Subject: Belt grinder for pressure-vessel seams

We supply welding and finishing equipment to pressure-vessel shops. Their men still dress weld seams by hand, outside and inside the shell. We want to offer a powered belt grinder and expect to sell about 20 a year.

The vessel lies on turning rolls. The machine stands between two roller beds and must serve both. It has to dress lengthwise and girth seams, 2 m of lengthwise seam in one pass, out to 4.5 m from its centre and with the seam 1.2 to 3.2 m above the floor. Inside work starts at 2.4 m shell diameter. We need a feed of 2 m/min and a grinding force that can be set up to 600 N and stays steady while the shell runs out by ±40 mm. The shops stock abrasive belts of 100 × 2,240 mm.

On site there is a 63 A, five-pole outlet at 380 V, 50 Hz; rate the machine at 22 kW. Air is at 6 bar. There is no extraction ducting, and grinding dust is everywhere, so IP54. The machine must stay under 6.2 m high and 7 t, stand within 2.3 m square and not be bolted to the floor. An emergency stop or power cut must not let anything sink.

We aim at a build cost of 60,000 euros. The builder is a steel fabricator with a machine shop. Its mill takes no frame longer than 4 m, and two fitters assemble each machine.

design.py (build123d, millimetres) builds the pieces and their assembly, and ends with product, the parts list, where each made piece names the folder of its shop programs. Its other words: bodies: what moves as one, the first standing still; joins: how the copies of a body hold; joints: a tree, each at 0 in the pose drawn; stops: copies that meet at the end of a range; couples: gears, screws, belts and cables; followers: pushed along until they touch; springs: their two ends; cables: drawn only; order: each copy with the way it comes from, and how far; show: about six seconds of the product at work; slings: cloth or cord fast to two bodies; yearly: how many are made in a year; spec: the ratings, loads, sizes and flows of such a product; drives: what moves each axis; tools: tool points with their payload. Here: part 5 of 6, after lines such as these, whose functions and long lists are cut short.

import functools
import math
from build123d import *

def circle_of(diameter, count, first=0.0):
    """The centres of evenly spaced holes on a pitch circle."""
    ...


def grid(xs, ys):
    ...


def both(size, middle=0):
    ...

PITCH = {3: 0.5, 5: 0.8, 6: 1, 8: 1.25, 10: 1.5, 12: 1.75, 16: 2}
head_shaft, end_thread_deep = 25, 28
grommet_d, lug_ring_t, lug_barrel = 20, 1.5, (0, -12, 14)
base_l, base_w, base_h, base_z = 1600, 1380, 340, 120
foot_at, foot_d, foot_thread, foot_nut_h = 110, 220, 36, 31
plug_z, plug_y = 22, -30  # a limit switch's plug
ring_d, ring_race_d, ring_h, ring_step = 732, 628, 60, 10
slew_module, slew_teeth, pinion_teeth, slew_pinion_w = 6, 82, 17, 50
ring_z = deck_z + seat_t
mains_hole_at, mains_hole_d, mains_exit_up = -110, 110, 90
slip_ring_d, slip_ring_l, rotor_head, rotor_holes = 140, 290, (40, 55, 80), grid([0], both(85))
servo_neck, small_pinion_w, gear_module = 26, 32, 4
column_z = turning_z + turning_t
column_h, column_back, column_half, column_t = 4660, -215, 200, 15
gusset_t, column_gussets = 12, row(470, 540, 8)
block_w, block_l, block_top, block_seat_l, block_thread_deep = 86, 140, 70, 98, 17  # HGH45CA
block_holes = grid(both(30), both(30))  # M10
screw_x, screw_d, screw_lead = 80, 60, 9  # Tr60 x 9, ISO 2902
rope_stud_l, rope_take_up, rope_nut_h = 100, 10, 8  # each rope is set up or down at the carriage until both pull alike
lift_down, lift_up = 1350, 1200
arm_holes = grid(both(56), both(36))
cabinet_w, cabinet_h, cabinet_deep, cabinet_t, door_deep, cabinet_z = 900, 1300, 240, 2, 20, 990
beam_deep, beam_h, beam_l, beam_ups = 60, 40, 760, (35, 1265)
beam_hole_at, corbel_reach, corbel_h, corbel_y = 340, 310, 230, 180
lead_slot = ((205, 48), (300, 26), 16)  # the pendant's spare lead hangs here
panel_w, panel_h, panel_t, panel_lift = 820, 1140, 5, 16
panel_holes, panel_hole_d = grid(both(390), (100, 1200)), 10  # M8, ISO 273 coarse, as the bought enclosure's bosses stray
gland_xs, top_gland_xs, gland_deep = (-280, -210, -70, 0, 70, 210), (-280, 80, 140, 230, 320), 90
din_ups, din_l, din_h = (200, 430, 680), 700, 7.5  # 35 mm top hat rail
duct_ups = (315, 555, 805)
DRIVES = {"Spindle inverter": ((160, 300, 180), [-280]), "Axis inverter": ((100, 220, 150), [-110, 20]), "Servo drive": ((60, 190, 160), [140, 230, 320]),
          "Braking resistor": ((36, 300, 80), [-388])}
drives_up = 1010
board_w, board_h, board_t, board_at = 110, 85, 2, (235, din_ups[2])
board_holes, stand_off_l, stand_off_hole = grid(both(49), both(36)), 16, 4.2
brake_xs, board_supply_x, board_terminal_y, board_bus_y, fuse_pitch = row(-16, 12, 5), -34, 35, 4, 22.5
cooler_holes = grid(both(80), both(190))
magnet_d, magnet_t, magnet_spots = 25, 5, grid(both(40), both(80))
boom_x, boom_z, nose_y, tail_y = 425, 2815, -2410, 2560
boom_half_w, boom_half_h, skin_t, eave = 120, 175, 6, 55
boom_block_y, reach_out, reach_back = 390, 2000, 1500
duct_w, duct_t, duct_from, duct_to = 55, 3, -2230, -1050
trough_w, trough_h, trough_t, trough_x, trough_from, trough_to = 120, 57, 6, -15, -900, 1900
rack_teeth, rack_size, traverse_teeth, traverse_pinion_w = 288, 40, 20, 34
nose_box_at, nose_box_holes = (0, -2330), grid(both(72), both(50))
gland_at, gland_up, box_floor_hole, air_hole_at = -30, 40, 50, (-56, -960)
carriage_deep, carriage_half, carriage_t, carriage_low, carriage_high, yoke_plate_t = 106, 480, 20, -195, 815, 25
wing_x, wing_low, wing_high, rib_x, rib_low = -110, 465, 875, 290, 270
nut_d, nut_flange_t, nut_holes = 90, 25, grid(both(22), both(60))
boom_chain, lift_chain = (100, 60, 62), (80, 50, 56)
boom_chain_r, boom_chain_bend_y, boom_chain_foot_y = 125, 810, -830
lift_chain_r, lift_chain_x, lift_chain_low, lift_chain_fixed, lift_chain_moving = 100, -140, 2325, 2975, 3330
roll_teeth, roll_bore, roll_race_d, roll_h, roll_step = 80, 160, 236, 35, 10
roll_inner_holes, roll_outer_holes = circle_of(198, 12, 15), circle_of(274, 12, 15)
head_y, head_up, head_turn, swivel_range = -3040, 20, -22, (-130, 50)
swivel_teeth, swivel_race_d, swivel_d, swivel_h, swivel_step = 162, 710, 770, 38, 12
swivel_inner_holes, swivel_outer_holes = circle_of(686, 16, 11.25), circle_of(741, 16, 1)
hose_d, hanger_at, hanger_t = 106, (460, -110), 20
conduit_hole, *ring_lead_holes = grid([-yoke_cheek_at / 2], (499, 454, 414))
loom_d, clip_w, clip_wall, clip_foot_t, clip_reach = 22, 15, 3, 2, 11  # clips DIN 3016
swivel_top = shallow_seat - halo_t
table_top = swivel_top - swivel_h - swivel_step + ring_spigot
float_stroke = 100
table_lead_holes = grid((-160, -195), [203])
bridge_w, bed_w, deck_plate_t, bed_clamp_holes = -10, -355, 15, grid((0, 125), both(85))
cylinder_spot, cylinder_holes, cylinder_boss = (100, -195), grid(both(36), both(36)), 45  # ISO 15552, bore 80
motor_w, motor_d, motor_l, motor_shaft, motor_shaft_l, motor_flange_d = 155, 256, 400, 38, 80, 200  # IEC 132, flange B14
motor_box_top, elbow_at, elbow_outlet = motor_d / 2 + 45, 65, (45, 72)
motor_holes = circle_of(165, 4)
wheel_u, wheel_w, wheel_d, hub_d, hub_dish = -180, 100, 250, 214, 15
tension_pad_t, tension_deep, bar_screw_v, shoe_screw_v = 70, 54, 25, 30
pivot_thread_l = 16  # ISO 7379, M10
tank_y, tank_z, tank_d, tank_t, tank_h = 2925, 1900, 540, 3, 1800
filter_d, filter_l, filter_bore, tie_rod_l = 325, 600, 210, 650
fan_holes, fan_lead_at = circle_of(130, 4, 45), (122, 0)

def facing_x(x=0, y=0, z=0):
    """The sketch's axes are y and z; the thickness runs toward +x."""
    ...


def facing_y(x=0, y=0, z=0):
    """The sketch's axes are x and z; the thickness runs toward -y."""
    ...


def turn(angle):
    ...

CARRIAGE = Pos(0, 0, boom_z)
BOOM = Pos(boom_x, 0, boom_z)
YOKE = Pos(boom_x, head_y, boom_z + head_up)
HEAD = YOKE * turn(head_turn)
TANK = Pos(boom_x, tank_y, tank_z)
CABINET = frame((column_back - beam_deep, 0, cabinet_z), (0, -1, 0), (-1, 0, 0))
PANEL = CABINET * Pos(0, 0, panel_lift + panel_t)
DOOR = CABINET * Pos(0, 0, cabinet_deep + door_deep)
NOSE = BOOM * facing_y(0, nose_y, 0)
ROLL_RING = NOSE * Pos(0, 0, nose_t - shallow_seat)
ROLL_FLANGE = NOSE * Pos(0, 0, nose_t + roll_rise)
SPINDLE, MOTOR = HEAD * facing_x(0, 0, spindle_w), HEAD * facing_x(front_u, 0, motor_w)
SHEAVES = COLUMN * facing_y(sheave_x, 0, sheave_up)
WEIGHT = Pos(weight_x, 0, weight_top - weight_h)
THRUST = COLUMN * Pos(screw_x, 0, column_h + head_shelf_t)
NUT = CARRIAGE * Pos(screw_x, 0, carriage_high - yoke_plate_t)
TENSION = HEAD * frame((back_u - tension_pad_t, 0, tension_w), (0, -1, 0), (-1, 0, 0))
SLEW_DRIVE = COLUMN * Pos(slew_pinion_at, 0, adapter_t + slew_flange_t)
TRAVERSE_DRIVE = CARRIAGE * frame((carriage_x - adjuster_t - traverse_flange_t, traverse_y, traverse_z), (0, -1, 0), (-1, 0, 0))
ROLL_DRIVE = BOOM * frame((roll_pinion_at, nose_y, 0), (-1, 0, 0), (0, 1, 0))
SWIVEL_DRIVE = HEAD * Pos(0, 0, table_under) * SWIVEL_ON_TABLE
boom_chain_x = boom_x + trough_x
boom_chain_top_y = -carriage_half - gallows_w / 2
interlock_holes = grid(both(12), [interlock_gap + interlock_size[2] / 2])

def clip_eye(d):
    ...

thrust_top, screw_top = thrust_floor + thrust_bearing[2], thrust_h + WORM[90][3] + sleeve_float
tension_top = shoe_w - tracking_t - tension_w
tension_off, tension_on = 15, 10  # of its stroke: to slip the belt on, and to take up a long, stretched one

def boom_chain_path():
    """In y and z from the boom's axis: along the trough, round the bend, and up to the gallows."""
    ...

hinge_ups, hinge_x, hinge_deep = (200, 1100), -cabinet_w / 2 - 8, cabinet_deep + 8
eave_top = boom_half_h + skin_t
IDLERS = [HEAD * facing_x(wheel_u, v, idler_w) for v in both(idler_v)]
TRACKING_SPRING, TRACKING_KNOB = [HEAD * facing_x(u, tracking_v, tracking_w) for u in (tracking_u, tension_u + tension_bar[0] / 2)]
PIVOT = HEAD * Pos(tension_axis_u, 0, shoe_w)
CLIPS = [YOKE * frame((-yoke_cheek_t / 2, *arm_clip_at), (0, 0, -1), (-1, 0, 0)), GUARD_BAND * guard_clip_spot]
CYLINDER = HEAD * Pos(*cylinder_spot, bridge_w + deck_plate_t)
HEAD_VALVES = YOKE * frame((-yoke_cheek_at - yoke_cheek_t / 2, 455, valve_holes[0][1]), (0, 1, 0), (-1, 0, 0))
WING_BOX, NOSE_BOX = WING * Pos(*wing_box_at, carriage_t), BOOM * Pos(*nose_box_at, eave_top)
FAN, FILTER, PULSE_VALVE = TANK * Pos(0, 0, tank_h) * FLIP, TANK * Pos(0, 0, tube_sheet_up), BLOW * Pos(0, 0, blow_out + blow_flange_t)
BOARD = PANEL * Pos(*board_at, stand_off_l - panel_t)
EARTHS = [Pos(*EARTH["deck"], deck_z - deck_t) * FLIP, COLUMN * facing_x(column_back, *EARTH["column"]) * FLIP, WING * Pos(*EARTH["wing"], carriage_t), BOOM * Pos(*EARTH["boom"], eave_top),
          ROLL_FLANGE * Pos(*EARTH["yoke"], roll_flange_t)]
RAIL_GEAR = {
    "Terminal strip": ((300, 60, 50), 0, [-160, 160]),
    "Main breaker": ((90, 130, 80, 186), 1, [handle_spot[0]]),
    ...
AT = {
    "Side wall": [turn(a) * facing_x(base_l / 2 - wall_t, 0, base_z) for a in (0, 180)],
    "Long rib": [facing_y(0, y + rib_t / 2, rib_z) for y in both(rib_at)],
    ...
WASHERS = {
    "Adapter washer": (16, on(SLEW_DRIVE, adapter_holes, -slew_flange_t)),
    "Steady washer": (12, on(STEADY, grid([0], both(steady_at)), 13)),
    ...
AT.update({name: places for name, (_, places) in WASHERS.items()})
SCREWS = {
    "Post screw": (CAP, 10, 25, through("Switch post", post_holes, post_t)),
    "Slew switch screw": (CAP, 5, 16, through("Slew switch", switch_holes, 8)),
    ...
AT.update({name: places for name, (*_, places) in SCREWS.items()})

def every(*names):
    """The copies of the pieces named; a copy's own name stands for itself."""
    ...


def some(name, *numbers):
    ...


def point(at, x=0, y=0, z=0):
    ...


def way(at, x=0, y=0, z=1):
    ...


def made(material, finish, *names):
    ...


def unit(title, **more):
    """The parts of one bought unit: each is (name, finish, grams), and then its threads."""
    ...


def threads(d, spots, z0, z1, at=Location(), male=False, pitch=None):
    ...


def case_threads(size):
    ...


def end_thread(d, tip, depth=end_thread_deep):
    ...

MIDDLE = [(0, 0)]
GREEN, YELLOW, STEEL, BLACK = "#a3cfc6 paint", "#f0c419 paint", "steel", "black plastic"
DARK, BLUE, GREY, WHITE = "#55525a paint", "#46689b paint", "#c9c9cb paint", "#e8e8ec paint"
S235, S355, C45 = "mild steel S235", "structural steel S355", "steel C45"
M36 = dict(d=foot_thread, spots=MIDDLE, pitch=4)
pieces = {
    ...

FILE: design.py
    **made(S355, GREEN, "Turning plate", "Slew adapter", "Column face", "Column side", "Column back", "Column gusset", "Rail bar", "Head shelf", "Foot shelf",
           "Shelf gusset", "Buffer pad", "Lifting lug", "Thrust housing", "Carriage back", "Carriage front", "Carriage top", "Carriage bottom", "Carriage wall",
           "Carriage wing", "Adjuster plate", "Rail plate", "Boom web", "Boom bottom", "Boom top", "Diaphragm", "Keel gusset", "Eave gusset", "Tail plate", "Nose plate",
           "Roll flange", "Ring plate", "Upper cheek", "Lower cheek", "Swivel table", "Slide bridge", "Slide bed", "Spindle housing", "Slew housing", "Traverse housing",
           "Stop lug", "Roll stop", "Lift shoulder", "Boom shoulder"),
    "Gallows gusset": {"folder": "shelf_gusset", "material": S355, "finish": GREEN},
    **made(S235, GREEN, "Cabinet beam", "Cabinet corbel", "Air panel", "Console arm", "Arm plate", "Chain bracket", "Chain cleat", "Chain gallows", "Pipe ledge",
           "Pipe saddle", "Dust pipe", "Cable duct", "Chain trough", "Ring band", "Conduit arm", "Hose hanger", "Rod post", "Collector shell", "Collector hoop",
           "Collector cradle", "Collector mount", "Inlet stub", "Collector upright", "Collector floor", "Bin runner", "Bin shell", "Bin floor", "Bin rim", "Bin seat",
           "Tube sheet", "Spark baffle", "Collector lid", "Gallows cap", "Pipe reducer", "Collector lug", "Fan deck", "Blow tube", "Blow flange"),
    **{name: {"folder": "striker", "material": S235, "finish": GREEN} for name in ("Slew striker", "Lift striker", "Boom striker")},
    **made(S355, YELLOW, "Back plate", "Front plate"),
    **made(S235, YELLOW, "Shaft cap", "Cover tab"),
    **made(S235, DARK, "Counterweight"),
    **made(S235, "zinc steel", "Middle spacer", "Outer spacer", "End stop", "Tension bar", "Tension shoe", "Tracking plate"),
    **made("spring steel", "steel", "Tracking spring"),
    **made("alloy steel 42CrMo4", "blackened steel", "Slew pinion", "Traverse pinion"),
    **made(C45, "blackened steel", "Head pinion", "Large end washer", "Small end washer", "Sheave", "Idler axle",
           "Wheel cap", "Pulley cap", "Wheel sleeve", "Pulley sleeve", "Spindle pulley", "Motor pulley"),
    **made(C45, STEEL, "Rack"),
    **made("alloy steel 42CrMo4", STEEL, "Spindle"),
    **made("hardened shaft steel", STEEL, "Guide rod", "Sheave axle"),
    **made("phosphor bronze", "bronze", "Sheave bush"),
    **made("acetal (POM)", "white plastic", "Weight shoe"),
    **made("aluminium 6061-T6", "aluminium", "Wheel hub", "Idler", "Tension pad"),
    **made("galvanised steel DX51D", "zinc steel", "Mounting panel"),
    **made("steel DC01", YELLOW, "Guard cover", "Guard band", "Belt guard cover", "Belt guard band", "Guard tab"),
    **made("steel DC01", "#2b2a2e paint", "Roll guard"),
    **made("stainless steel 304", "stainless steel", "Hood roof", "Hood far side", "Hood near side", "Hood wrap", "Hood spigot", "Spark shield", "Skirt plate"),
    **made("FR4", "green plastic", "Brake board"),
    **made("foam", "black foam", "Bin gasket"),
    **{name: {"bought": f"{standard} M{d}x{length}"} for name, (standard, d, length, _) in SCREWS.items()},
    **{name: {"bought": f"ISO7089 M{d}"} for name, (d, _) in WASHERS.items()},
    **unit("earth ring lug M6 with serrated lock washer", material="copper")(("Earth lug", "zinc steel", 5)),
    **unit("push-in cable grommet 20", material="rubber")(("Grommet", "black rubber", 3)),
    **unit("rubber-lined cable clip DIN 3016, 22 x 15", material="steel")(("Loom clip", "zinc steel", 18)),
    **unit("rubber-lined cable clip DIN 3016, 28 x 15", material="steel")(("Conduit clip", "zinc steel", 21)),
    "Clip nut": {"bought": "CLINCH M6"},
    "Ring nut": {"bought": "ISO4032 M16"},
    **{name: {"bought": "ISO4032 M12"} for name in ("Bin lock nut", "Tie rod nut")},
    "Jack lock nut": {"bought": "ISO4035 M12"}, "Filter wing nut": {"bought": "DIN315 M12"}, "Tie rod": {"bought": f"ROD M12x{tie_rod_l}"},
    **unit("shoulder screw ISO 7379, 12 x 12, M10", material="steel")(("Pivot screw", "blackened steel", 35, threads(10, MIDDLE, 0, -pivot_thread_l, male=True))),
    **unit("star knob 40 with long neck and steel stud M8x80")(("Tracking knob", BLACK, 70, threads(8, MIDDLE, 0, -80, male=True))),
    **unit("star knob 32 with steel stud M6x10")(("Cover knob", BLACK, 18, threads(6, MIDDLE, 0, -10, male=True))),
    **unit("weld-on bow handle 12 x 140", material="mild steel S235")(("Bin handle", GREEN, 200)),
    **unit("hose cuff 102 with worm-drive clamp", material="stainless steel 304")(("Hose cuff", "aluminium", 150)),
    **unit("push-in cable bush 110", material="rubber")(("Cable bush", "black rubber", 50)),
    **unit("push-in blanking plug 70", material="rubber")(("Service plug", "black rubber", 25)),
    **unit("elbow fitting M32 for 28 mm conduit")(("Conduit elbow", BLACK, 150, threads(32, MIDDLE, 0, -12, male=True, pitch=1.5))),
    "Board stand-off": {"bought": f"STANDOFF M3x{stand_off_l}"},
    **unit("large washer ISO 7093 for M10", material="steel")(("Shoe washer", "zinc steel", 12)),
    **unit("levelling foot M36, iron pad 220", material="cast iron")(("Levelling foot", "#333236 paint", 14000, threads(z0=200, z1=base_z - foot_nut_h - 4, male=True, **M36))),
    **unit("hexagon nut M36, class 8", material="steel")(*[(name, "zinc steel", 380, threads(z0=0, z1=foot_nut_h, **M36)) for name in ("Foot nut", "Foot lock nut")]),
    **unit("slewing ring bearing 013.25.630, four-point, sealed, 82 inner teeth of module 6", material="steel")(("Slew inner ring", STEEL, 48000), ("Slew outer ring", GREEN, 50000)),
    **unit("slewing ring bearing 328 x 160, four-point, sealed, 80 outer teeth of module 4", material="steel")(
        ("Roll inner ring", STEEL, 5500), ("Roll outer ring", STEEL, 9000, threads(10, roll_outer_holes, roll_h, 0))),
    **unit("thin slewing ring bearing 770 x 642, four-point, sealed, 162 inner teeth of module 4", material="steel")(
        ("Swivel inner ring", STEEL, 19000, threads(8, swivel_inner_holes, swivel_h, 0)), ("Swivel outer ring", STEEL, 20000, threads(8, swivel_outer_holes, 0, swivel_h))),
    **unit("linear guide size 45, rail 3990 with two sealed blocks HGH45CA", material="steel")(
        ("Lift rail", "chrome", 41500), ("Lift block", STEEL, 2700, threads(10, block_holes, block_top, block_top - block_thread_deep))),
    **unit("linear guide size 45, rail 4515 with two sealed blocks HGH45CA", material="steel")(
        ("Boom rail", "chrome", 47000), ("Boom block", STEEL, 2700, threads(10, block_holes, block_top, block_top - block_thread_deep))),
    # The screw's and the nuts' trapezoidal threads are drawn plain
    **unit("lead screw set Tr60x9 with bronze nut and steel safety nut")(
        ("Lift screw", "blackened steel", 78000, threads(50, MIDDLE, thrust_top + 20, thrust_top, male=True, pitch=1.5) + end_thread(12, screw_top, -end_thread_deep)),
        ("Lift nut", "bronze", 5500, threads(10, nut_holes, 0, -nut_flange_t)), ("Safety nut", STEEL, 1700)),
    **unit("self-locking slotted nut GUK M50x1.5", material="steel")(("Screw lock nut", STEEL, 160, threads(50, MIDDLE, 0, 14, pitch=1.5))),
    **unit("taper roller bearing 32210", material="steel")(("Thrust bearing cup", STEEL, 410), ("Thrust bearing cone", STEEL, 220)),
    **unit("flanged bearing unit UCFL206, free side, with dog point", material="steel")(("Steady bearing", GREEN, 750), ("Steady bearing inner", STEEL, 180)),
    **unit("angular contact ball bearing 7207 B 2RS", material="steel")(("Wheel bearing inner", STEEL, 95), ("Wheel bearing outer", STEEL, 190)),
    **unit("ball bearing 6207 2RS", material="steel")(("Pulley bearing inner", STEEL, 95), ("Pulley bearing outer", STEEL, 195)),
    **unit("ball bearing 6005 2RS C3", material="steel")(("Idler bearing inner", STEEL, 25), ("Idler bearing outer", STEEL, 55)),
    **unit("spherical roller bearing 22211 C3, sealed", material="steel")(("Slew pinion bearing inner", STEEL, 280), ("Slew pinion bearing outer", STEEL, 560)),
    **unit("ball bearing 6208 2RS C4", material="steel")(("Traverse bearing inner", STEEL, 120), ("Traverse bearing outer", STEEL, 250)),
    **unit("flanged linear ball bearing with pilot LMKP50L", material="steel")(("Ball bush", "blackened steel", 3600)),
    **unit("slip ring 400 V, 5 x 63 A, with 6 signal rings and an air passage")(("Slip ring rotor", "aluminium", 2500), ("Slip ring stator", "aluminium", 5500)),
    **unit("worm gearbox size 110, 30:1, hollow shaft 42, behind a planetary stage 10:1, with brake motor 380 V 0.75 kW 1400 rpm, half-torque brake, flywheel fan and encoder")(
        ("Slew gearbox", DARK, 35000, case_threads(110)), ("Slew motor", DARK, 14000), ("Slew output shaft", STEEL, 2300)),
    **unit("worm gearbox size 90, 10:1, with brake motor 380 V 3 kW 1440 rpm and encoder")(
        ("Lift gearbox", DARK, 13000, case_threads(90)), ("Lift motor", DARK, 33000), ("Lift output sleeve", STEEL, 1800)),
    **unit("helical worm gearbox size 75, 300:1, hollow shaft 28, with servo motor 380 V 1 kW 3000 rpm, brake and absolute encoder")(
        ("Traverse gearbox", DARK, 10000, case_threads(75)), ("Traverse servo", "black paint", 7500), ("Traverse output shaft", STEEL, 1200)),
    **unit("worm gearbox size 50, 50:1, with servo motor 380 V 0.75 kW 3000 rpm, brake and absolute encoder")(
        ("Head gearbox", "#4d5872 paint", 3500, case_threads(50)), ("Head servo", "#35343a paint", 3300),
        ("Head output shaft", STEEL, 1100, end_thread(10, 1 - servo_neck - small_pinion_w))),
    **unit("induction motor IEC 132 B14, 380 V 11 kW 2930 rpm, IP55, with thermistors")(
        ("Spindle motor", BLUE, 63000, threads(10, motor_holes, 0, 16) + threads(32, [(0, elbow_at)], motor_box_top, motor_box_top - 15, facing_y(), pitch=1.5)),
        ("Spindle motor shaft", STEEL, 5000, end_thread(12, motor_shaft_l, -end_thread_deep))),
    **unit("plug fan with motor 380 V 4 kW 2900 rpm, 900 m3/h at 3 kPa")(("Fan motor", BLUE, 30000, threads(8, fan_holes, 0, 16)), ("Fan impeller", "aluminium", 5000)),
    **unit("filter cartridge 325 x 600, 10 m2, flame-retardant")(("Filter cartridge", "white paper", 5000)),
    **unit("pulse-jet diaphragm valve 3/4 inch, 24 V 20 W, with 4 litre air tank")(("Pulse valve", GREEN, 5500)),
    **unit("low-friction air cylinder ISO 15552, 80 x 100, with spring-applied rod lock, position transducer 24 V and tapped rod end")(
        ("Float cylinder", "aluminium", 4800, threads(10, cylinder_holes, 0, 20)), ("Float piston", "chrome", 1300, end_thread(12, table_top - bridge_w - deck_plate_t, 26))),
    **unit("guided air cylinder 40 x 25")(
        ("Tension cylinder", "aluminium", 1100), ("Tension rods", STEEL, 850, threads(8, grid(both(shoe_screw_v), [tension_deep / 2]), -tension_top, 12 - tension_top, facing_y()))),
    **unit("V-belt XPZ 1187", material="rubber")(("V-belt", "black rubber", 80)),
    **unit("abrasive belt 100 x 2240, grit 60", material="fabric")(("Abrasive belt", "#7d5a5c fabric", 250)),
    **unit("contact wheel tyre 250 x 100, 70 Shore A", material="rubber")(("Wheel tyre", "black rubber", 1600)),
    **unit("strip brush 136 with screw-on holder, steel bristles 80 long", material="steel")(("Strip brush", STEEL, 370)),
    **unit("rod bellows 80 x 95", material="rubber", flexible=True)(("Bellows", "black rubber", 80)),
    **unit("rubber buffer 40 x 30, M10", material="rubber")(*[(name, "black rubber", 80, threads(10, MIDDLE, 0, -18, male=True)) for name in ("Lower buffer", "Traverse buffer")]),
    **unit("rubber buffer 40 x 110, M10", material="rubber")(("Upper buffer", "black rubber", 190, threads(10, MIDDLE, 0, -18, male=True))),
    **unit("swaged rope socket 10, M16", material="steel")(("Weight rope socket", "zinc steel", 280, threads(16, MIDDLE, 0, -24, male=True))),
    **unit("swaged rope socket 10 with swivel stud M16", material="steel")(
        ("Carriage rope socket", "zinc steel", 280, threads(16, MIDDLE, rope_nut_h + rope_take_up, -yoke_plate_t - rope_take_up, male=True))),
    "Rope lock nut": {"bought": "ISO4035 M16"},
    **unit("parallel key DIN 6885 A 10x8x50", material="steel")(("Wheel key", STEEL, 30)),
    **unit("parallel key DIN 6885 A 10x8x25", material="steel")(("Pulley key", STEEL, 15)),
    **unit("parallel key DIN 6885 A 12x8x140", material="steel")(("Slew key", STEEL, 105)),
    **unit("parallel key DIN 6885 A 8x7x100", material="steel")(("Traverse key", STEEL, 45)),
    # The chains, 2 m at 1.5 kg/m and 3.4 m at 2 kg/m, bend at their pins
    **unit("energy chain 50 x 80, R100", material="PA6", flexible=True)(("Lift energy chain", BLACK, 3000)),
    **unit("energy chain 60 x 100, R125", material="PA6", flexible=True)(("Boom energy chain", BLACK, 6900)),
    **unit("inductive limit switch 40 x 40, 24 V, flush, range 8")(*[(name, BLACK, 120) for name in ("Slew switch", "Traverse switch")]),
    **unit("inductive limit switch 40 x 40, 24 V, range 20")(("Lift switch", BLACK, 160)),
    **unit("inductive safety switch 24 V, two channels, range 4")(("Guard interlock", BLACK, 60, threads(5, interlock_holes, 0, 10, facing_x()))),
    **unit("supply inlet IEC 60309, 400 V 63 A, five poles")(("Supply inlet", "#b8302a plastic", 700)),
    **unit("bulkhead air quick coupling M16 for 10 mm tube")(("Air coupling", "brass", 120, threads(16, MIDDLE, 0, -20, male=True))),
    **unit("push-in bulkhead tee M16 for 10 mm tube")(("Air tee", "brass", 90, threads(16, MIDDLE, 0, -12, male=True))),
    **unit("air service unit G1/2 with shut-off valve and pressure switch")(("Air service unit", "aluminium", 1600)),
    **unit("solenoid valve manifold, 5 valves, 24 V")(("Air valves", "#4d6478 paint", 1400)),
    **unit("valve terminal 24 V with 4 valves, the belt tension's open without current and behind a non-return valve, proportional pressure regulator and inputs")(("Head valves", "#4c5b82 paint", 1300)),
    **unit("terminal box 126 x 130 x 85, IP65")(("Carriage junction box", GREEN, 1200)),
    **unit("terminal box 126 x 130 x 220, IP65, with screened plugs")(("Head junction box", GREEN, 2600)),
    **unit("signal tower 24 V 5 W, three lamps")(("Tower foot", BLACK, 250), ("Green lamp", "#3f9a78 plastic", 60), ("Amber lamp", "#e9a63c plastic", 60), ("Red lamp", "#e04a3c plastic", 60)),
    **unit("operator console 24 V 20 W with touch screen, handwheel and emergency stop")(
        ("Console", WHITE, 11000, threads(10, arm_holes, 0, 16, facing_x())), ("Console screen", "#8f93a0 plastic", 1200)),
    **unit("steel enclosure 900 x 1300 x 260, IP54, with lift-off door and glands", material="steel")(
        ("Cabinet", GREY, 38000, threads(8, panel_holes, panel_lift, cabinet_t)), ("Cabinet door", GREY, 20000)),
    **unit("enclosure cooler 380 V 600 W")(("Cooler", WHITE, 17000, threads(6, cooler_holes, 0, 12))),
    **unit("hand pendant 24 V with emergency stop")(("Pendant", "#e3cf4a plastic", 900)),
    "Pendant magnet": {"bought": f"MAGNET {magnet_d}x{magnet_t}"},
    **unit("lit push button 22 mm, 24 V")(("Push button", "white plastic", 50)),
    **unit("emergency stop button 22 mm, two channels")(("Stop button", "red plastic", 90)),
    **unit("lockable door-coupling rotary handle")(("Breaker handle", BLACK, 150)),
    **unit("top hat rail EN 60715, 35 x 7.5 x 700", material="steel")(("Top hat rail", "zinc steel", 230)),
    **unit("slotted wire duct 40 x 60 x 700", material="PVC")(("Wire duct", "grey plastic", 300)),
    **unit("fan-cooled inverter 380 V 11 kW 25 A with brake chopper and safe torque off")(("Spindle inverter", BLACK, 5500)),
    **unit("fan-cooled inverter 380 V 4 kW 9 A with encoder input and safe torque off")(("Axis inverter", BLACK, 2200)),
    **unit("servo drive 380 V 1 kW, 9 A peak, with safe torque off")(("Servo drive", "grey plastic", 1600)),
    **unit("braking resistor 47 ohm 600 W in aluminium case")(("Braking resistor", "aluminium", 1500)),
    **{name: {"bought": f"{title}, clips on a top hat rail", "finish": "#d8d8d2 plastic", "grams": grams} for name, title, grams in (
        ("Terminal strip", "terminal strip 400 V 57 A with earth terminals", 900), ("Main breaker", "isolating circuit breaker 400 V 50 A with door shaft", 1100),
        ("Contactor", "contactor 400 V 50 A, coil 24 V", 850), ("Fan starter", "motor starter 400 V 10 A with overload relay", 700),
        ("Spindle breaker", "circuit breaker 400 V C32, three poles", 380), ("Breaker", "circuit breaker 400 V C16, three poles", 380), ("Control breaker", "circuit breaker 400 V C6, three poles", 380),
        ("Power supply", "power supply 380 V to 24 V 10 A", 1000), ("PLC", "motion PLC 24 V, six axes", 800),
        ("Safety relay", "safety relay 24 V, two channels, with instant and delayed contacts", 300))},
}

BASE_FRAME = every("Deck", "Base floor", "Front wall", "Rear wall", "Side wall", "Long rib", "Inner rib", "Outer rib", "Ring seat", "Outrigger sole", "Outrigger cheek")

bodies = {
    "base": BASE_FRAME,
    "column": every("Slew outer ring", "Ring nut", "Ring bolt", "Turning plate", "Slew striker", "Slew adapter", "Slew gearbox", "Slew motor", "Slew gearbox screw", "Adapter washer", "Adapter screw", "Earth lug-2", "Earth screw-2",
                    "Slew housing", "Slew pinion bearing outer", "Slip ring rotor", "Slip ring screw", "Cable bush", "Service plug",
                    "Column face", "Column back", "Column side", "Column gusset", "Rail bar", "Lift shoulder", "Shelf gusset", "Buffer pad", "Lifting lug", "Cabinet beam", "Cabinet corbel",
                    "Lift striker", "Head shelf", "Foot shelf", "Air panel", "Chain bracket", "Lift rail", "Lift rail screw", "Lower buffer", "Upper buffer", "Thrust housing",
                    "Thrust bearing cup", "Thrust screw", "Steady bearing", "Steady washer", "Steady screw", "Lift gearbox", "Lift motor", "Sheave axle", "Middle spacer", "Outer spacer",
                    *some("Large end washer", 2, 6), *some("Large end screw", 2, 6), "Air service unit", "Air valves", "Air screw", "Air valve screw", "Console arm", "Arm plate", "Arm screw", "Console",
                    "Console screen", "Console screw", "Cabinet", "Cabinet screw", "Cooler", "Pendant", "Pendant magnet", "Cooler screw", "Mounting panel", "Panel screw", "Top hat rail", "Wire duct",
                    "Top hat screw", "Drive screw", "Board stand-off", "Brake board", "Board screw", *DRIVES, *RAIL_GEAR, "Lift energy chain", *some("Lift chain screw", 1, 2)),
    "door": every("Cabinet door", "Push button", "Stop button", "Breaker handle"),
    "slew pinion": every("Slew output shaft", "Slew pinion", "Slew key", "Slew pinion bearing inner", "Large end washer-1", "Large end screw-1"),
    "lift screw": every("Lift screw", "Thrust bearing cone", "Screw lock nut", "Steady bearing inner", "Lift output sleeve", "Large end washer-7", "Large end screw-7"),
    "sheaves": every("Sheave", "Sheave bush"),
    "counterweight": every("Counterweight", "Weight shoe", "Shoe washer", "Shoe screw", "Weight rope socket"),
    "carriage": every("Carriage back", "Carriage front", "Carriage top", "Carriage bottom", "Carriage wall", "Carriage wing", "Chain gallows", "Chain cleat", "Lift block", "Boom block",
                      "Lift block screw", "Boom block screw", "Lift nut", "Safety nut", "Nut screw", "Carriage rope socket", "Rope lock nut", "Lift switch", "Traverse switch", "Carriage switch screw",
                      "Carriage junction box", "Wing box screw", "Tower foot", "Green lamp", "Amber lamp", "Red lamp", "Tower screw", "Grommet-5", "Adjuster plate", "Adjuster washer", "Adjuster screw", "Earth lug-3", "Earth screw-3",
                      "Gallows cap", "Gallows gusset", "Stop lug", "Traverse housing", "Traverse bearing outer", "Traverse gearbox", "Traverse servo", "Traverse gearbox screw", *some("Lift chain screw", 3, 4), *some("Boom chain screw", 3, 4)),
    "traverse pinion": every("Traverse output shaft", "Traverse pinion", "Traverse key", "Traverse bearing inner", "Small end washer-1", "Small end screw-1"),
    "boom": every("Rail plate", "Boom web", "Boom bottom", "Boom top", "Diaphragm", "Keel gusset", "Eave gusset", "Pipe saddle", "Pipe ledge", "Dust pipe", "Cable duct", "Chain trough",
                  "Boom striker", "Tail plate", "Nose plate", "Boom shoulder", "Boom rail", "Boom rail screw", "Rack", "Rack screw", "End stop", "Stop screw", "Head junction box", "Nose box screw",
                  "Head gearbox-1", "Head servo-1", "Roll gearbox screw", "Roll inner ring", "Roll ring screw", "Roll guard", "Roll guard screw", "Boom energy chain", *some("Boom chain screw", 1, 2),
                  "Collector floor", "Collector shell", "Collector upright", "Collector hoop", "Collector cradle", "Collector mount", "Tail bolt", "Inlet stub", "Bin runner", "Bin seat",
                  "Bin gasket", "Bin floor", "Bin shell", "Bin rim", "Bin screw", "Grommet-4", "Earth lug-4", "Earth screw-4", "Tube sheet", "Spark baffle", "Filter cartridge", "Collector lid", "Lid screw", "Fan motor", "Fan screw",
                  "Traverse buffer", "Roll stop", "Pipe reducer", "Hose cuff-2", "Air tee", "Collector lug", "Bin handle", "Bin lock nut", "Tie rod", "Tie rod nut", "Filter washer", "Filter wing nut",
                  "Blow tube", "Blow flange", "Pulse valve", "Pulse valve screw", "Fan deck"),
    "fan": every("Fan impeller"),
    "roll pinion": every("Head output shaft-1", "Head pinion-1", "Small end washer-2", "Small end screw-2"),
    "yoke": every("Roll outer ring", "Roll flange", "Yoke screw", "Ring plate", "Ring band", "Upper cheek", "Lower cheek", "Conduit arm", "Hose hanger", "Head valves", "Head valve screw", "Earth lug-5", "Earth screw-5",
                  "Swivel inner ring", "Swivel ring screw", "Loom clip-1", "Conduit clip-1", "Clip screw-1", *some("Grommet", 6, 7)),
    "table": every("Swivel outer ring", "Swivel table", "Table screw", "Head gearbox-2", "Head servo-2", "Swivel gearbox screw", "Ball bush", "Bush screw", "Float piston", "Piston screw",
                   "Hood roof", "Hood far side", "Hood near side", "Hood wrap", "Hood spigot", "Hose cuff-1", "Hood screw", "Bellows", *some("Grommet", 8, 9)),
    "swivel pinion": every("Head output shaft-2", "Head pinion-2", "Small end washer-3", "Small end screw-3"),
    "slide": every("Slide bridge", "Slide bed", "Front plate", "Back plate", "Front screw", "Back screw", "Guide rod", "Rod post", "Rod screw", "Float cylinder", "Cylinder screw",
                   "Spindle motor", "Motor washer", "Motor screw", "Grommet-3", "Spindle housing", "Wheel bearing outer", "Pulley bearing outer", "Wheel cap", "Pulley cap", "Wheel cap screw", "Pulley cap screw",
                   "V-belt", "Abrasive belt", "Tension pad", "Tension cylinder", "Tension screw", "Guard band", "Guard cover", "Guard tab", "Guard screw", "Belt guard band", "Belt guard cover",
                   "Belt guard screw", "Shaft cap", "Spark shield", "Skirt plate", "Strip brush", "Skirt screw", "Shield screw", "Jack screw", "Jack lock nut", "Housing screw", "Conduit elbow", "Cover tab", "Cover knob", "Guard interlock", "Interlock screw",
                   "Loom clip-2", "Conduit clip-2", "Clip screw-2", "Clip nut"),
    "motor shaft": every("Spindle motor shaft", "Motor pulley", "Large end washer-5", "Large end screw-5"),
    "spindle": every("Spindle", "Wheel bearing inner", "Pulley bearing inner", "Wheel sleeve", "Pulley sleeve", "Wheel key", "Pulley key", "Spindle pulley", "Wheel hub", "Wheel tyre",
                     *some("Large end washer", 3, 4), *some("Large end screw", 3, 4)),
    "tensioner": every("Tension rods", "Tracking plate", "Tension shoe screw", "Pivot screw", "Tracking spring"),
    "tracking knob": every("Tracking knob"),
    "idler bar": every("Tension shoe", "Tension bar", "Bar screw", "Idler axle", "Axle screw", "Idler bearing inner", *some("Small end washer", 4, 5), *some("Small end screw", 4, 5)),
    "near idler": every("Idler-1", *some("Idler bearing outer", 1, 2)),
    "far idler": every("Idler-2", *some("Idler bearing outer", 3, 4)),
}


def joined(kind, to, *names):
    return [[copy, other, kind] for copy in every(*names) for other in every(to)]


def paired(kind, firsts, seconds):
    return [[a, b, kind] for a, b in zip(firsts, seconds)]


# All welds are MAG fillets, but TIG on the guards and the hood.
joins = [
    *joined("weld", "Deck", "Front wall", "Rear wall", "Side wall", "Long rib", "Inner rib", "Outer rib", "Ring seat"),
    *joined("weld", "Base floor", "Front wall", "Rear wall", "Side wall"),
    *joined("weld", "Side wall", "Front wall", "Rear wall", "Long rib"),
    *joined("weld", "Long rib", "Inner rib"),
    *paired("weld", every("Outrigger sole"), ["Front wall-1", "Rear wall-1"] * 2),
    *paired("weld", every("Outrigger sole"), some("Side wall", 2, 2, 1, 1)),
    *paired("weld", every("Outrigger cheek"), some("Outrigger sole", 1, 1, 2, 2, 3, 3, 4, 4)),
    *paired("weld", every("Outrigger cheek"), ["Side wall-2", "Front wall-1", "Rear wall-1", "Side wall-2", "Front wall-1", "Side wall-1", "Side wall-1", "Rear wall-1"]),
    *joined("weld", "Turning plate", "Column face", "Column side", "Column back", "Slew striker"),
    *joined("weld", "Column side", "Column face", "Column back"),
    *joined("weld", "Column face", "Column gusset", "Rail bar", "Head shelf", "Foot shelf", "Shelf gusset", "Buffer pad", "Lifting lug"),
    *paired("weld", every("Column gusset"), ["Column side-1"] * len(column_gussets) + ["Column side-2"] * len(column_gussets)),
    *paired("weld", every("Shelf gusset"), ["Foot shelf-1"] * 2 + ["Head shelf-1"] * 2),
    *paired("weld", every("Lifting lug"), every("Buffer pad")),
    *joined("weld", "Column back", "Cabinet beam", "Cabinet corbel"),
    *joined("weld", "Column side-1", "Air panel", "Chain bracket"),
    *joined("weld", "Rail bar-1", "Lift striker"),
    *paired("weld", every("Lift shoulder"), some("Rail bar", 1, 1, 2, 2)),
    *joined("weld", "Console arm", "Arm plate"),
    *[join for plate in ("Carriage back", "Carriage front") for join in joined("weld", plate, "Carriage top", "Carriage bottom", "Carriage wall", "Carriage wing")],
    *joined("weld", "Carriage wing", "Chain gallows", "Gallows gusset", "Chain cleat"),
    *joined("weld", "Chain gallows", "Gallows cap", "Gallows gusset"),
    *joined("weld", "Carriage front", "Stop lug"),
    *joined("weld", "Nose plate", "Roll stop"),
    *joined("weld", "Rail plate", "Boom top", "Boom bottom", "Diaphragm", "Keel gusset", "Boom striker", "Boom shoulder"),
    *joined("weld", "Boom web", "Boom top", "Boom bottom", "Eave gusset", "Pipe ledge"),
    *[join for end in ("Nose plate", "Tail plate") for join in joined("weld", end, "Rail plate", "Boom top", "Boom bottom", "Boom web")],
    *joined("weld", "Boom bottom", "Diaphragm", "Keel gusset"),
    *joined("weld", "Boom top", "Eave gusset", "Cable duct", "Chain trough"),
    *joined("weld", "Pipe ledge", "Pipe saddle"),
    *joined("weld", "Dust pipe", "Pipe saddle", "Tail plate", "Pipe reducer"),
    *joined("weld", "Ring plate", "Roll flange", "Ring band", "Upper cheek", "Lower cheek", "Conduit arm", "Hose hanger"),
    *joined("weld", "Roll flange", "Upper cheek", "Lower cheek"),
    *joined("weld", "Hood wrap", "Hood far side", "Hood near side"),
    *joined("weld", "Hood roof", "Hood far side", "Hood near side"),
    *joined("weld", "Hood near side", "Hood spigot"),
    *joined("weld", "Guard band", "Cover tab", *some("Guard tab", 1, 2, 3, 4)),
    *joined("weld", "Belt guard cover", "Belt guard band", "Shaft cap"),
    *paired("weld", some("Guard tab", 5, 6, 7, 8), some("Belt guard band", 2, 1, 2, 1)),
    *joined("weld", "Collector shell", "Collector hoop", "Collector cradle", "Collector upright", "Inlet stub", "Bin seat", "Tube sheet", "Fan deck", "Blow tube", "Collector lug"),
    *joined("weld", "Collector cradle-2", "Collector lug"),
    *joined("weld", "Blow tube", "Blow flange"),
    *joined("weld", "Collector floor", "Collector upright", "Bin runner"),
    *joined("weld", "Collector mount", "Collector cradle", "Inlet stub"),
    *joined("weld", "Tube sheet", "Spark baffle"),
    *joined("weld", "Bin shell", "Bin floor", "Bin rim", "Bin handle"),
    *joined("rests", "Bin screw", "Bin floor"),
    *joined("glue", "Bin seat", "Bin gasket"),
    *joined("glue", "Wheel hub", "Wheel tyre"),  # vulcanised on by the tyre's maker
    *paired("press", every("Sheave bush"), every("Sheave")),
    *paired("glue", every("Rod post"), every("Guide rod")),
    *paired("press", every("Bellows", "Bellows"), every("Rod post", "Ball bush")),
    *joined("press", "Thrust housing", "Thrust bearing cup"),
    *paired("press", every("Idler bearing outer"), some("Idler", 1, 1, 2, 2)),
    *paired("press", every("Slew pinion bearing outer", "Traverse bearing outer", "Slew pinion", "Traverse pinion"), every("Slew housing", "Traverse housing", "Slew pinion bearing inner", "Traverse bearing inner")),
    *paired("press", every("Grommet"), every("Deck", "Deck", "Back plate", "Collector lid", "Chain gallows", "Ring plate", "Ring plate", "Swivel table", "Swivel table")),
    *paired("press", every("Cable bush", "Service plug"), every("Turning plate", "Column back", "Turning plate")),
    *paired("clamp", every("Hose cuff"), every("Hood spigot", "Pipe reducer")),
    *joined("glue", "Pendant", "Pendant magnet"),
    *joined("magnet", "Cabinet", "Pendant magnet"),
    *joined("press", "Mounting panel", "Board stand-off"),
    *joined("press", "Guard band", "Clip nut"),
    *joined("snap", "Cabinet door", "Push button", "Stop button", "Breaker handle"),  # each is drawn up by a ring nut behind the door
    *[join for name, (_, rail, _) in RAIL_GEAR.items() for join in joined("snap", f"Top hat rail-{rail + 1}", name)],
]

UP, DOWN, EAST, WEST, NORTH, SOUTH = [0, 0, 1], [0, 0, -1], [1, 0, 0], [-1, 0, 0], [0, 1, 0], [0, -1, 0]
U, BACK_U, V = way(HEAD, 1, 0, 0), way(HEAD, -1, 0, 0), way(HEAD, 0, 1, 0)


def joint(name, kind, fixed, moves, at, axis=None, limits=None, **more):
    return {"name": name, "type": kind, "on": fixed, "moves": moves, "at": point(at), "axis": axis or way(at), **({"range": limits} if limits else {}), **more}


joints = [
    # The ranges of slew, roll and swivel are the controller's. Roll and swivel have stops just beyond; the slew needs none, as nothing winds up in it.
    # The swivel's half turn takes in both kinds of seam, on the side where the dust hose lies slack.
    joint("slew", "hinge", "base", "column", Pos(0, 0, ring_z + ring_h / 2), UP, [-180, 180]),
    joint("lift", "slide", "column", "carriage", NUT, UP, [-lift_down, lift_up]),
    joint("traverse", "slide", "carriage", "boom", BOOM, SOUTH, [-reach_back, reach_out]),
    joint("roll", "hinge", "boom", "yoke", ROLL_RING * Pos(0, 0, roll_h / 2), SOUTH, [-90, 90]),
    joint("swivel", "hinge", "yoke", "table", YOKE * Pos(0, 0, swivel_top - swivel_h / 2), UP, [angle - head_turn for angle in swivel_range]),
    joint("float", "slide", "table", "slide", CYLINDER, UP, list(both(float_stroke / 2))),
    joint("spindle", "hinge", "slide", "spindle", SPINDLE),
    joint("spindle motor", "hinge", "slide", "motor shaft", MOTOR),
    joint("tension", "slide", "slide", "tensioner", TENSION, UP, [-tension_off, tension_on]),
    joint("tracking knob", "screw", "tensioner", "tracking knob", TRACKING_KNOB, None, [-270, 270], pitch=PITCH[8], holds_by=["Tracking spring-1", "Tension bar-1"]),
    joint("tracking", "hinge", "tensioner", "idler bar", PIVOT, None, [-0.85, 0.85]),
    joint("near idler", "hinge", "idler bar", "near idler", IDLERS[0] * Pos(0, 0, wheel_w / 2)),
    joint("far idler", "hinge", "idler bar", "far idler", IDLERS[1] * Pos(0, 0, wheel_w / 2)),
    joint("slew pinion", "hinge", "column", "slew pinion", SLEW_DRIVE),
    joint("lift screw", "hinge", "column", "lift screw", THRUST * Pos(0, 0, thrust_top)),
    joint("traverse pinion", "hinge", "carriage", "traverse pinion", TRAVERSE_DRIVE),
    joint("roll pinion", "hinge", "boom", "roll pinion", ROLL_DRIVE, SOUTH),
    joint("swivel pinion", "hinge", "table", "swivel pinion", SWIVEL_DRIVE, UP),
    joint("counterweight", "slide", "column", "counterweight", WEIGHT, UP, [-lift_up, lift_down]),
    joint("sheaves", "hinge", "column", "sheaves", SHEAVES),
    joint("fan", "hinge", "boom", "fan", FAN * Pos(0, 0, 200)),
    joint("door", "hinge", "column", "door", CABINET * Pos(hinge_x, cabinet_h / 2, hinge_deep), DOWN, [0, 110], holds_by="hand"),  # two quarter-turn locks keep it shut; their cams are left off
]

couples = [
    {"follows": "slew pinion", "drive": "slew", "ratio": -slew_teeth / pinion_teeth, "between": ["Slew pinion-1", "Slew inner ring-1"]},
    {"follows": "lift screw", "drive": "lift", "ratio": -360 / screw_lead, "between": ["Lift screw-1", "Lift nut-1"], "unit": True},
    {"follows": "counterweight", "drive": "lift", "ratio": -1, "cable": True},
    {"follows": "traverse pinion", "drive": "traverse", "ratio": math.degrees(2 / (gear_module * traverse_teeth)), "between": ["Traverse pinion-1", "Rack-1"]},
    {"follows": "roll pinion", "drive": "roll", "ratio": -roll_teeth / pinion_teeth, "between": ["Head pinion-1", "Roll outer ring-1"]},
    {"follows": "swivel pinion", "drive": "swivel", "ratio": -swivel_teeth / pinion_teeth, "between": ["Head pinion-2", "Swivel inner ring-1"]},
    {"follows": "spindle motor", "drive": "spindle", "between": ["Motor pulley-1", "Spindle pulley-1"], "belt": "V-belt-2"},
    {"follows": "near idler", "drive": "spindle", "between": ["Idler-1", "Wheel tyre-1"], "belt": "Abrasive belt-1"},
    {"follows": "far idler", "drive": "spindle", "between": ["Idler-2", "Wheel tyre-1"], "belt": "Abrasive belt-1"},
]

# Slew: the gearbox's 850 N m (the inverter's torque limit) x 82/17 x 0.96; with the head rolled 90 degrees, the work at full reach asks 3580. Its key bears 105 MPa.
# Its motor has a brake of half its torque, 2.5 N m, and a cast-iron flywheel fan, as on a crane, so that the boom stops softly when the power is cut.
# Lift: 19.9 N m x 10 x 0.88 on a 9 mm lead at 0.3; the screw locks itself. Traverse: the gearbox's 220 N m on 40 mm x 0.95.
# Roll and swivel: the servos run to 1500 rpm; the gearbox's 73 N m x 80/17 and x 162/17, x 0.95; grinding sideways asks 315 of the roll. Peaks are 1.5 times that.
# Cylinders at 6 bar: 750 N, less the idlers' weight, gives the belt 3.3 N a mm of width. Spindle: 35.9 N m x 106/90 x 0.97, 2490 rpm, belt 33 m/s.
drives = [
    {"joint": "slew", "by": ["Slew motor-1", "Slew output shaft-1"], "rated": 3900, "peak": 5850, "speed": 5.8, "brake": True},
    {"joint": "lift", "by": ["Lift motor-1", "Lift output sleeve-1"], "rated": 36000, "peak": 54000, "speed": 21.6, "brake": True},
    {"joint": "traverse", "by": ["Traverse servo-1", "Traverse output shaft-1"], "rated": 5200, "peak": 7800, "speed": 42, "brake": True},
    {"joint": "roll", "by": ["Head servo-1", "Head output shaft-1"], "rated": 326, "peak": 490, "speed": 38, "brake": True},
    {"joint": "swivel", "by": ["Head servo-2", "Head output shaft-2"], "rated": 660, "peak": 990, "speed": 19, "brake": True},
    {"joint": "float", "by": ["Float cylinder-1", "Float piston-1"], "rated": 3000, "peak": 3000, "speed": 100, "brake": True},
    {"joint": "spindle", "by": ["Spindle motor-1", "Spindle motor shaft-1"], "rated": 41, "peak": 62, "speed": 14900},
    {"joint": "tension", "by": ["Tension cylinder-1", "Tension rods-1"], "rated": 750, "peak": 750, "speed": 50},
    {"joint": "fan", "by": ["Fan motor-1", "Fan impeller-1"], "rated": 13, "peak": 28, "speed": 17400},
]


# ---------------------------------------------------------------- Cables
def spots(body, at, *points):
    """Points of a cable's way that a body carries, given in the frame `at`."""
    return [(body, (at * Pos(*p)).position) for p in points]


def legs_of(route):
    return [(b - a).normalized() for (_, a), (_, b) in zip(route, route[1:])]


def bent(radius, *ways):
    """Straight from corner to corner."""
    route = [spot for part in ways for spot in part]
    legs = legs_of(route)
    marks = [(*route[0], legs[0])]
    for (body, corner), before, after in zip(route[1:], legs, legs[1:]):
        back = radius * math.tan(math.radians(before.get_angle(after)) / 2)
        marks += [(body, corner - before * back, before), (body, corner + after * back, after)] if back > 2 else [(body, corner, after)]
    return [*marks, (*route[-1], legs[-1])]


def curved(start, end, *ways):
    """Freely through its points; start and end are the directions there."""
    route = [spot for part in ways for spot in part]
    legs = legs_of(route)
    headings = [Vector(*start), *((a + b).normalized() for a, b in zip(legs, legs[1:])), Vector(*end)]
    return [(*spot, heading) for spot, heading in zip(route, headings)]


def cable(d, finish, *stretches):
    marks = [mark for stretch in stretches for mark in stretch]
    marks = [mark for mark, after in zip(marks, marks[1:]) if (mark[1] - after[1]).length > 1] + marks[-1:]
    return {"d": d, "finish": finish, "through": [[body, [round(v, 1) for v in at], [round(v, 3) for v in heading]] for body, at, heading in marks]}


def to_terminals(x, aside=0):
    """From under the cabinet, through the gland at x, to the terminal strip."""
    end = (x or -30) + aside
    return spots("column", CABINET, (x + aside, -under_cabinet, gland_deep), (x + aside, 50, gland_deep), (end, din_ups[0] - 70, 45), (end, din_ups[0] - 30, 45))


def to_slip_ring(angle, z):
    """Into the slip ring's stator from that side."""
    return spots("base", turn(angle), (slip_ring_d / 2 + 60, 0, z), (slip_ring_d / 2, 0, z))


def from_slip_ring(y, gland):
    """From the slip ring's rotor, through both bushes and out of the column's back."""
    z, out = ring_z, column_z + mains_exit_up
    return spots("column", WORLD, (-rotor_head[0], y, z), (mains_hole_at, y, z), (mains_hole_at, y, out), (column_back - beam_deep - gland_deep, -gland, out)) + to_terminals(gland)


def lift_loop(name):
    """Into the lift chain from above, and round its loop."""
    _, y, out, *_ = LANES[name]
    at, r = Pos(lift_chain_x, y - carriage_half - lift_chain[0] / 2, lift_chain_low), lift_chain_r + out
    return bent(r, spots("column", at, (-r, 0, lift_chain_fixed - lift_chain_low), (-r, 0, -r), (r, 0, -r)), spots("carriage", at, (r, 0, lift_chain_moving - lift_chain_low)))


def over_lift_chain(name, end, rise):
    """A corner above the fixed (0) or the moving (1) end of a cable's lane."""
    body, at, _ = lift_loop(name)[-end]
    return spots(body, Pos(at), (0, 0, rise))


def to_lift_chain(name, *start):
    """From its start in the cabinet, through a gland in the roof, and round the lift chain."""
    x, _, deep = start[-1]
    rise = 170 - 3 * LANES[name][2]
    return bent(3.5 * LANES[name][0], spots("column", CABINET, *start, (x, lift_chain_fixed + rise - cabinet_z, deep)), over_lift_chain(name, 0, rise), over_lift_chain(name, 0, 0)) + lift_loop(name)


def from_drive(name, drive, number, aside=0):
    (_, high, _), xs = DRIVES[drive]
    return to_lift_chain(name, (xs[number - 1], drives_up + high / 2, gland_deep + aside))


def from_terminals(name, aside):
    """In front of the drives."""
    x = top_gland_xs[1] + aside
    return to_lift_chain(name, (x, din_ups[0], 78), (x, din_ups[0], 205), (x, cabinet_h - 175, 205), (x, cabinet_h - 55, gland_deep))


def boom_loop(x):
    """From the gallows down the boom chain and round its bend; x is off the chain's middle."""
    path, at = boom_chain_path(), facing_x(boom_chain_x + x, 0, boom_z)
    straight = (boom_chain_bend_y - boom_chain_foot_y) / path.length
    steps = [1, 0.9, 0.8, 0.7, 0.6, *(straight + k * math.pi * boom_chain_r / 2 / path.length for k in (2, 1, 0))]
    return [("boom" if s < 0.65 else "carriage", (at * Pos(path @ s)).position, -Vector(way(at, *(path % s)))) for s in steps]


def to_boom(name, *start):
    """From the lift chain, or from another start, round the gallows and through the boom chain."""
    d, _, _, x, *_ = LANES[name]
    y, z = boom_chain_top_y - 130 - x, carriage_high - 30
    start = start or (over_lift_chain(name, 1, 0), over_lift_chain(name, 1, 100))
    return bent(3.5 * d, *start, spots("carriage", CARRIAGE, (220, y, z), (boom_chain_x + x, y, z), (boom_chain_x + x, boom_chain_top_y - 30, z))) + boom_loop(x)


def from_chain_foot(x):
    z = eave_top + trough_h + boom_chain[1] / 2
    return spots("boom", BOOM, (trough_x + x, boom_chain_foot_y, z), (trough_x + x, boom_chain_foot_y - 90, z))


def to_nose(name, *start):
    """Through the boom chain and the duct to the nose's box."""
    d, _, _, lane, (x, z) = LANES[name]
    duct_x, high = boom_half_w + eave - duct_w / 2 - 5 + x, eave_top + 32 + z
    return to_boom(name, *start) + bent(3.2 * d, from_chain_foot(lane), spots("boom", BOOM, (duct_x, duct_to + 50, high), (duct_x, duct_from, high), (duct_x, nose_box_at[1] - x, eave_top + gland_up + z)),
                                        spots("boom", NOSE_BOX, (25, -x, gland_up + z)))


def to_collector(x, *end):
    """Along the boom, under the chain's trough, and up over the collector's lid."""
    return spots("boom", BOOM, (x, trough_from + 100, eave_top + 6), (x, tail_y - 200, eave_top + 6)) + spots("boom", TANK, (x + 25, -330, 1300), (x + 25, -330, tank_h + 52), *end)


def service_loop(clip, d, *points):
    """From the clip on the yoke's arm to the clip on the belt guard. It stands above the ring, and takes up the whole swivel and float"""
    arm, guard = [spots(body, at, (0, *clip_eye(d))) for body, at in zip(("yoke", "slide"), AT[clip])]
    return curved(UP, DOWN_THE_GUARD, arm, spots("yoke", YOKE, *points[:-2]), spots("slide", YOKE, *points[-2:]), guard)


def in_loom(lane):
    """One line's way in the loom, which is wrapped and tied to the conduit. Wrap and ties are left off"""
    (a, b), across, marks = LOOM_LANES[lane], Vector(*EAST), []
    for body, at, heading in service_loop("Loom clip", loom_d, *LOOM_LOOP):
        across = (across - heading * across.dot(heading)).normalized()
        marks.append((body, at + across * a + heading.cross(across) * b, heading))
    return marks


def through_loom(lane, radius, start, heading, *end):
    """From its start up the yoke's arm, round the loom, and on from the belt guard."""
    loom = in_loom(lane)
    (_, foot, _), (body, top, onward) = loom[0], loom[-1]
    return bent(radius, start, spots("yoke", Pos(foot), (0, 0, -100), (0, 0, 0))) + loom + curved(onward, heading, [(body, top)], *end)


def to_slide(lane, heading, *last):
    """From the head's valves, up beside the yoke and through the loom to the slide."""
    x = 12 * lane - 30
    return through_loom(lane, 20, spots("yoke", HEAD_VALVES, (x, -36, 10), (x, -128, 10), (x, -135, 150), (x, -300, 150)), heading, spots("slide", HEAD, *last))


def round_the_guard(lane):
    return (-45, 272, 320 + 7 * lane), (5, 225, 320 + 7 * lane)


def to_swivel_servo(number):
    """Through the roll bore, the ring plate and the loom; then down through the table, in a bow that takes up the float."""
    lane, hole, grommet = 12 * number - 6, ring_lead_holes[number], table_lead_holes[number]
    start = from_nose_floor(12, lane) + through_roll(12, lane) + spots("yoke", YOKE, (*hole, lane - 70), (*hole, 30))
    bow = spots("slide", HEAD * Pos(-12 * number, 0), (-90, 262, 330), (-45, 280, 250), (-35, 285, 160)) + spots("table", HEAD * Pos(-20 * number, 0), (-85, 245, 60))
    drop = ((-80, 295), (-245, 285))[number]  # beyond the spark shield
    below = spots("table", HEAD, (*grommet, table_top), (*grommet, -182), (*drop, -182), (*drop, -244))
    return through_loom(6 + number, 32, start, DOWN, bow, below[:1]) + bent(30, below, servo_plug("table", AT["Head servo"][1], 80, 170, number, 60))


def hank(turns=7, r=150):
    """The pendant's spare lead, in the far corbel's hook."""
    (x0, drop0), (x1, drop1), _ = lead_slot
    marks = []
    for k in range(4 * turns):
        out, angle = 60 * (1 - k / (4 * turns)), math.radians(90 * k)
        centre = Vector(column_back - x0 - out, corbel_y, cabinet_z - drop0 + out * (drop0 - drop1) / (x1 - x0) - r - 2)
        marks.append(("column", centre + Vector(0, math.sin(angle), math.cos(angle)) * r, Vector(0, math.cos(angle), -math.sin(angle))))
    return marks


def over_the_wing(number):
    """Out of the top of the carriage's box, in a loop over the wing."""
    x, z = circle_of(24, 5)[number]
    return spots("carriage", WING_BOX, (gland_at + x, 15, gland_up + z), (gland_at + x, 150 + 10 * number, gland_up + z))


def through_roll(x, z):
    """Through the roll ring's bore, where it twists."""
    return spots("boom", NOSE, (x, z, -10)) + spots("yoke", ROLL_FLANGE, (x, z - 50, -8), (x, z - 50, 45))


def from_nose_floor(x, z):
    return spots("boom", NOSE_BOX, (x, z, 25), (x, z, z - eave_top))


def servo_plug(body, at, size, length, number, out=70):
    along = length - (55, 16)[number]
    return spots(body, at, (0, -size / 2 - 18 - out, along), (0, -size / 2 - 18, along))


def motor_gland(at, d, out):
    return spots("column", at, *[(d * 0.28 + 18 + x, -d / 2 - 22, 30 + d * 0.28) for x in (0, out)])


def switch_plug(body, at, *points):
    return spots(body, at, *[(x, plug_y - y, plug_z) for x, y in points])


def gear_terminal(name, number, side, lane):
    """From the upper (1) or lower (-1) terminals of a device in the cabinet to the duct beside them."""
    if name == "Brake board":  # number 0 is its supply, the others are its channels
        x, up, z = (PANEL.inverse() * BOARD * Pos([board_supply_x, *brake_xs][number] + 2.5, 0, board_t + 3)).position
        ends = [(x, up + side * y, z + rise) for y, rise in ((board_terminal_y + 4, 0), (board_terminal_y + 20, 0), (board_terminal_y + 45, over_ducts - z))]
    else:
        _, high, deep, *_ = (RAIL_GEAR.get(name) or DRIVES[name])[0]
        x, up, _ = (PANEL.inverse() * AT[name][number - 1] * Pos(lane, 0)).position
        shoulder = din_h + 0.7 * deep
        ends = [(x, up + side * high / 2, over_ducts)] if name in DRIVES else [(x, up + side * high * 0.4, z) for z in (shoulder, max(shoulder + 32, 90))]
    duct = min(duct_ups, key=lambda duct: abs(duct - up - side * 125))
    return [*ends, (x, duct + lane, over_ducts)]


def wire(number, source, load):
    lane = 24 if source[0] == "Brake board" else 6 * (number % 5 - 2)  # the brakes' 24 V has terminals of its own
    a, b = gear_terminal(*source, lane), gear_terminal(*load, lane)
    edge = math.copysign(din_l / 2 + 30 + lane, a[0][0] + b[0][0])
    detour = [] if a[-1][1] == b[-1][1] else [(edge, a[-1][1], over_ducts), (edge, b[-1][1], over_ducts)]
    return cable(5, SIGNAL, bent(16, spots("column", PANEL, *a, *detour, *b[::-1])))


def lug(body, number, *points):
    """Points about the mouth of an earth lug's barrel."""
    return spots(body, EARTHS[number] * Pos(*lug_barrel), *points)


def door_lead(name, spot, high):
    """To a button on the door, in a loop at the hinges."""
    x, y, z = gear_terminal(name, 1, 1, 0)[0]
    return cable(5, SIGNAL, bent(20, spots("column", PANEL, (x, y, z), (x, y, high), (-400, y, high)), spots("door", DOOR, (-400, spot[1], -55), (-170, spot[1], -55), (spot[0] - 60, spot[1], -78),
                                                                                                       (spot[0] - 4, spot[1], -78), (spot[0] - 4, spot[1], -45))))


WORLD, RUBBER, SIGNAL, AIR, RED_AIR = Location(), "black rubber", "grey rubber", "#8a9a9c plastic", "#c8352b plastic"
EARTHED = "#9ab52c plastic"
under_cabinet, over_ducts = 110, 72
loop_top = boom_z + wing_high + 70
carriage_lane = boom_z + carriage_high + 8
IN_HANGER = spots("yoke", YOKE, (hanger_at[0], 0, hanger_at[1]))
# The cables of the chains, each with its own screen: diameter; across the lift chain, and outward of its middle; across the boom chain; place in the duct's bundle.
# The thickest, the spindle's, bends at 8 diameters in the lift chain and at 9.6 in the boom chain.
BUNDLE = circle_of(25, 6)
LANES = {
    "air": (10, -28, 8, -41), "control": (11, -10, 8, -28, BUNDLE[3]), "fan": (10, 8, 8, -15, BUNDLE[4]), "spindle": (13, 26, 8, -1, (0, 0)),
    "roll power": (10, -30, -8, 13, BUNDLE[5]), "roll feedback": (7, -19, -8, 24, BUNDLE[2]), "swivel power": (10, -6, -8, 34, BUNDLE[0]), "swivel feedback": (7, 5, -8, 43, BUNDLE[1]),
    "traverse power": (10, 18, -8), "traverse feedback": (7, 29, -8),
}
SERVO_LEADS = (("power", -6), ("feedback", 6))
LOOM_LANES = [(5, -6), (-1, -8), (-1, 8), (5, 6), (-6.5, -5.5), (-6.5, 5.5), (-1, 0), (7.5, 0)]  # four air tubes, transducer, interlock, and the swivel servo's two leads
DOWN_THE_GUARD = way(CLIPS[1], -1, 0, 0)
LOOM_LOOP = [(-80, 490, 335), (-185, 565, 375), (-300, 585, 405), (-380, 525, 460), (-355, 405, 515), (-240, 325, 525), (-120, 315, 490)]
CONDUIT_LOOP = [(-70, 515, 350), (-180, 575, 405), (-295, 590, 435), (-380, 535, 490), (-360, 420, 545), (-240, 355, 545), (-140, 345, 495)]
DRIVE_FEEDS = [("Spindle inverter", 1), ("Axis inverter", 1), ("Axis inverter", 2), ("Servo drive", 1), ("Servo drive", 2), ("Servo drive", 3)]
BREAKERS = [("Spindle breaker", 1), ("Breaker", 1), ("Breaker", 2), ("Breaker", 3)]
CABINET_WIRES = [  # each loom, whatever its cores and their section, is drawn as one lead
    (("Terminal strip", 1, 1), ("Main breaker", 1, -1)), (("Main breaker", 1, 1), ("Contactor", 1, 1)), (("Contactor", 1, -1), ("Contactor", 2, -1)),
    (("Contactor", 2, 1), ("Spindle breaker", 1, 1)), (("Contactor", 2, 1), ("Fan starter", 1, 1)), (("Fan starter", 1, -1), ("Terminal strip", 2, 1)),
    (("Main breaker", 1, 1), ("Control breaker", 1, 1)), (("Control breaker", 1, -1), ("Power supply", 1, -1)), (("Power supply", 1, 1), ("PLC", 1, 1)),
    (("PLC", 1, -1), ("Safety relay", 1, -1)), (("Safety relay", 1, -1), ("Contactor", 1, 1)), (("PLC", 1, -1), ("Terminal strip", 2, 1)),
    (("Power supply", 1, 1), ("Safety relay", 1, 1)), (("Safety relay", 1, -1), ("Brake board", 0, -1)),
    *[(("PLC", 1, 1), ("Brake board", k, 1)) for k in range(1, 6)],
    *[(("Brake board", k, -1), ("Terminal strip", 2, 1) if k < 3 else ("Servo drive", k - 2, -1)) for k in range(1, 6)],
    (("Safety relay", 1, -1), ("Contactor", 2, 1)), (("Safety relay", 1, -1), ("Terminal strip", 1, 1)),
    (("Safety relay", 1, 1), ("Spindle inverter", 1, -1)), (("PLC", 1, 1), ("Spindle inverter", 1, -1)), (("Spindle inverter", 1, -1), ("Braking resistor", 1, -1)),
    *[((*drive, -1), (*after, -1)) for drive, after in zip(DRIVE_FEEDS, DRIVE_FEEDS[1:])],
    *[((*breaker, 1), (*after, 1)) for breaker, after in zip(BREAKERS, BREAKERS[1:])],
    *[((*BREAKERS[min(k, 3)], -1), (*drive, -1)) for k, drive in enumerate(DRIVE_FEEDS)],
    *[(("Axis inverter", k, -1), ("Terminal strip", 1, 1)) for k in (1, 2)],
]
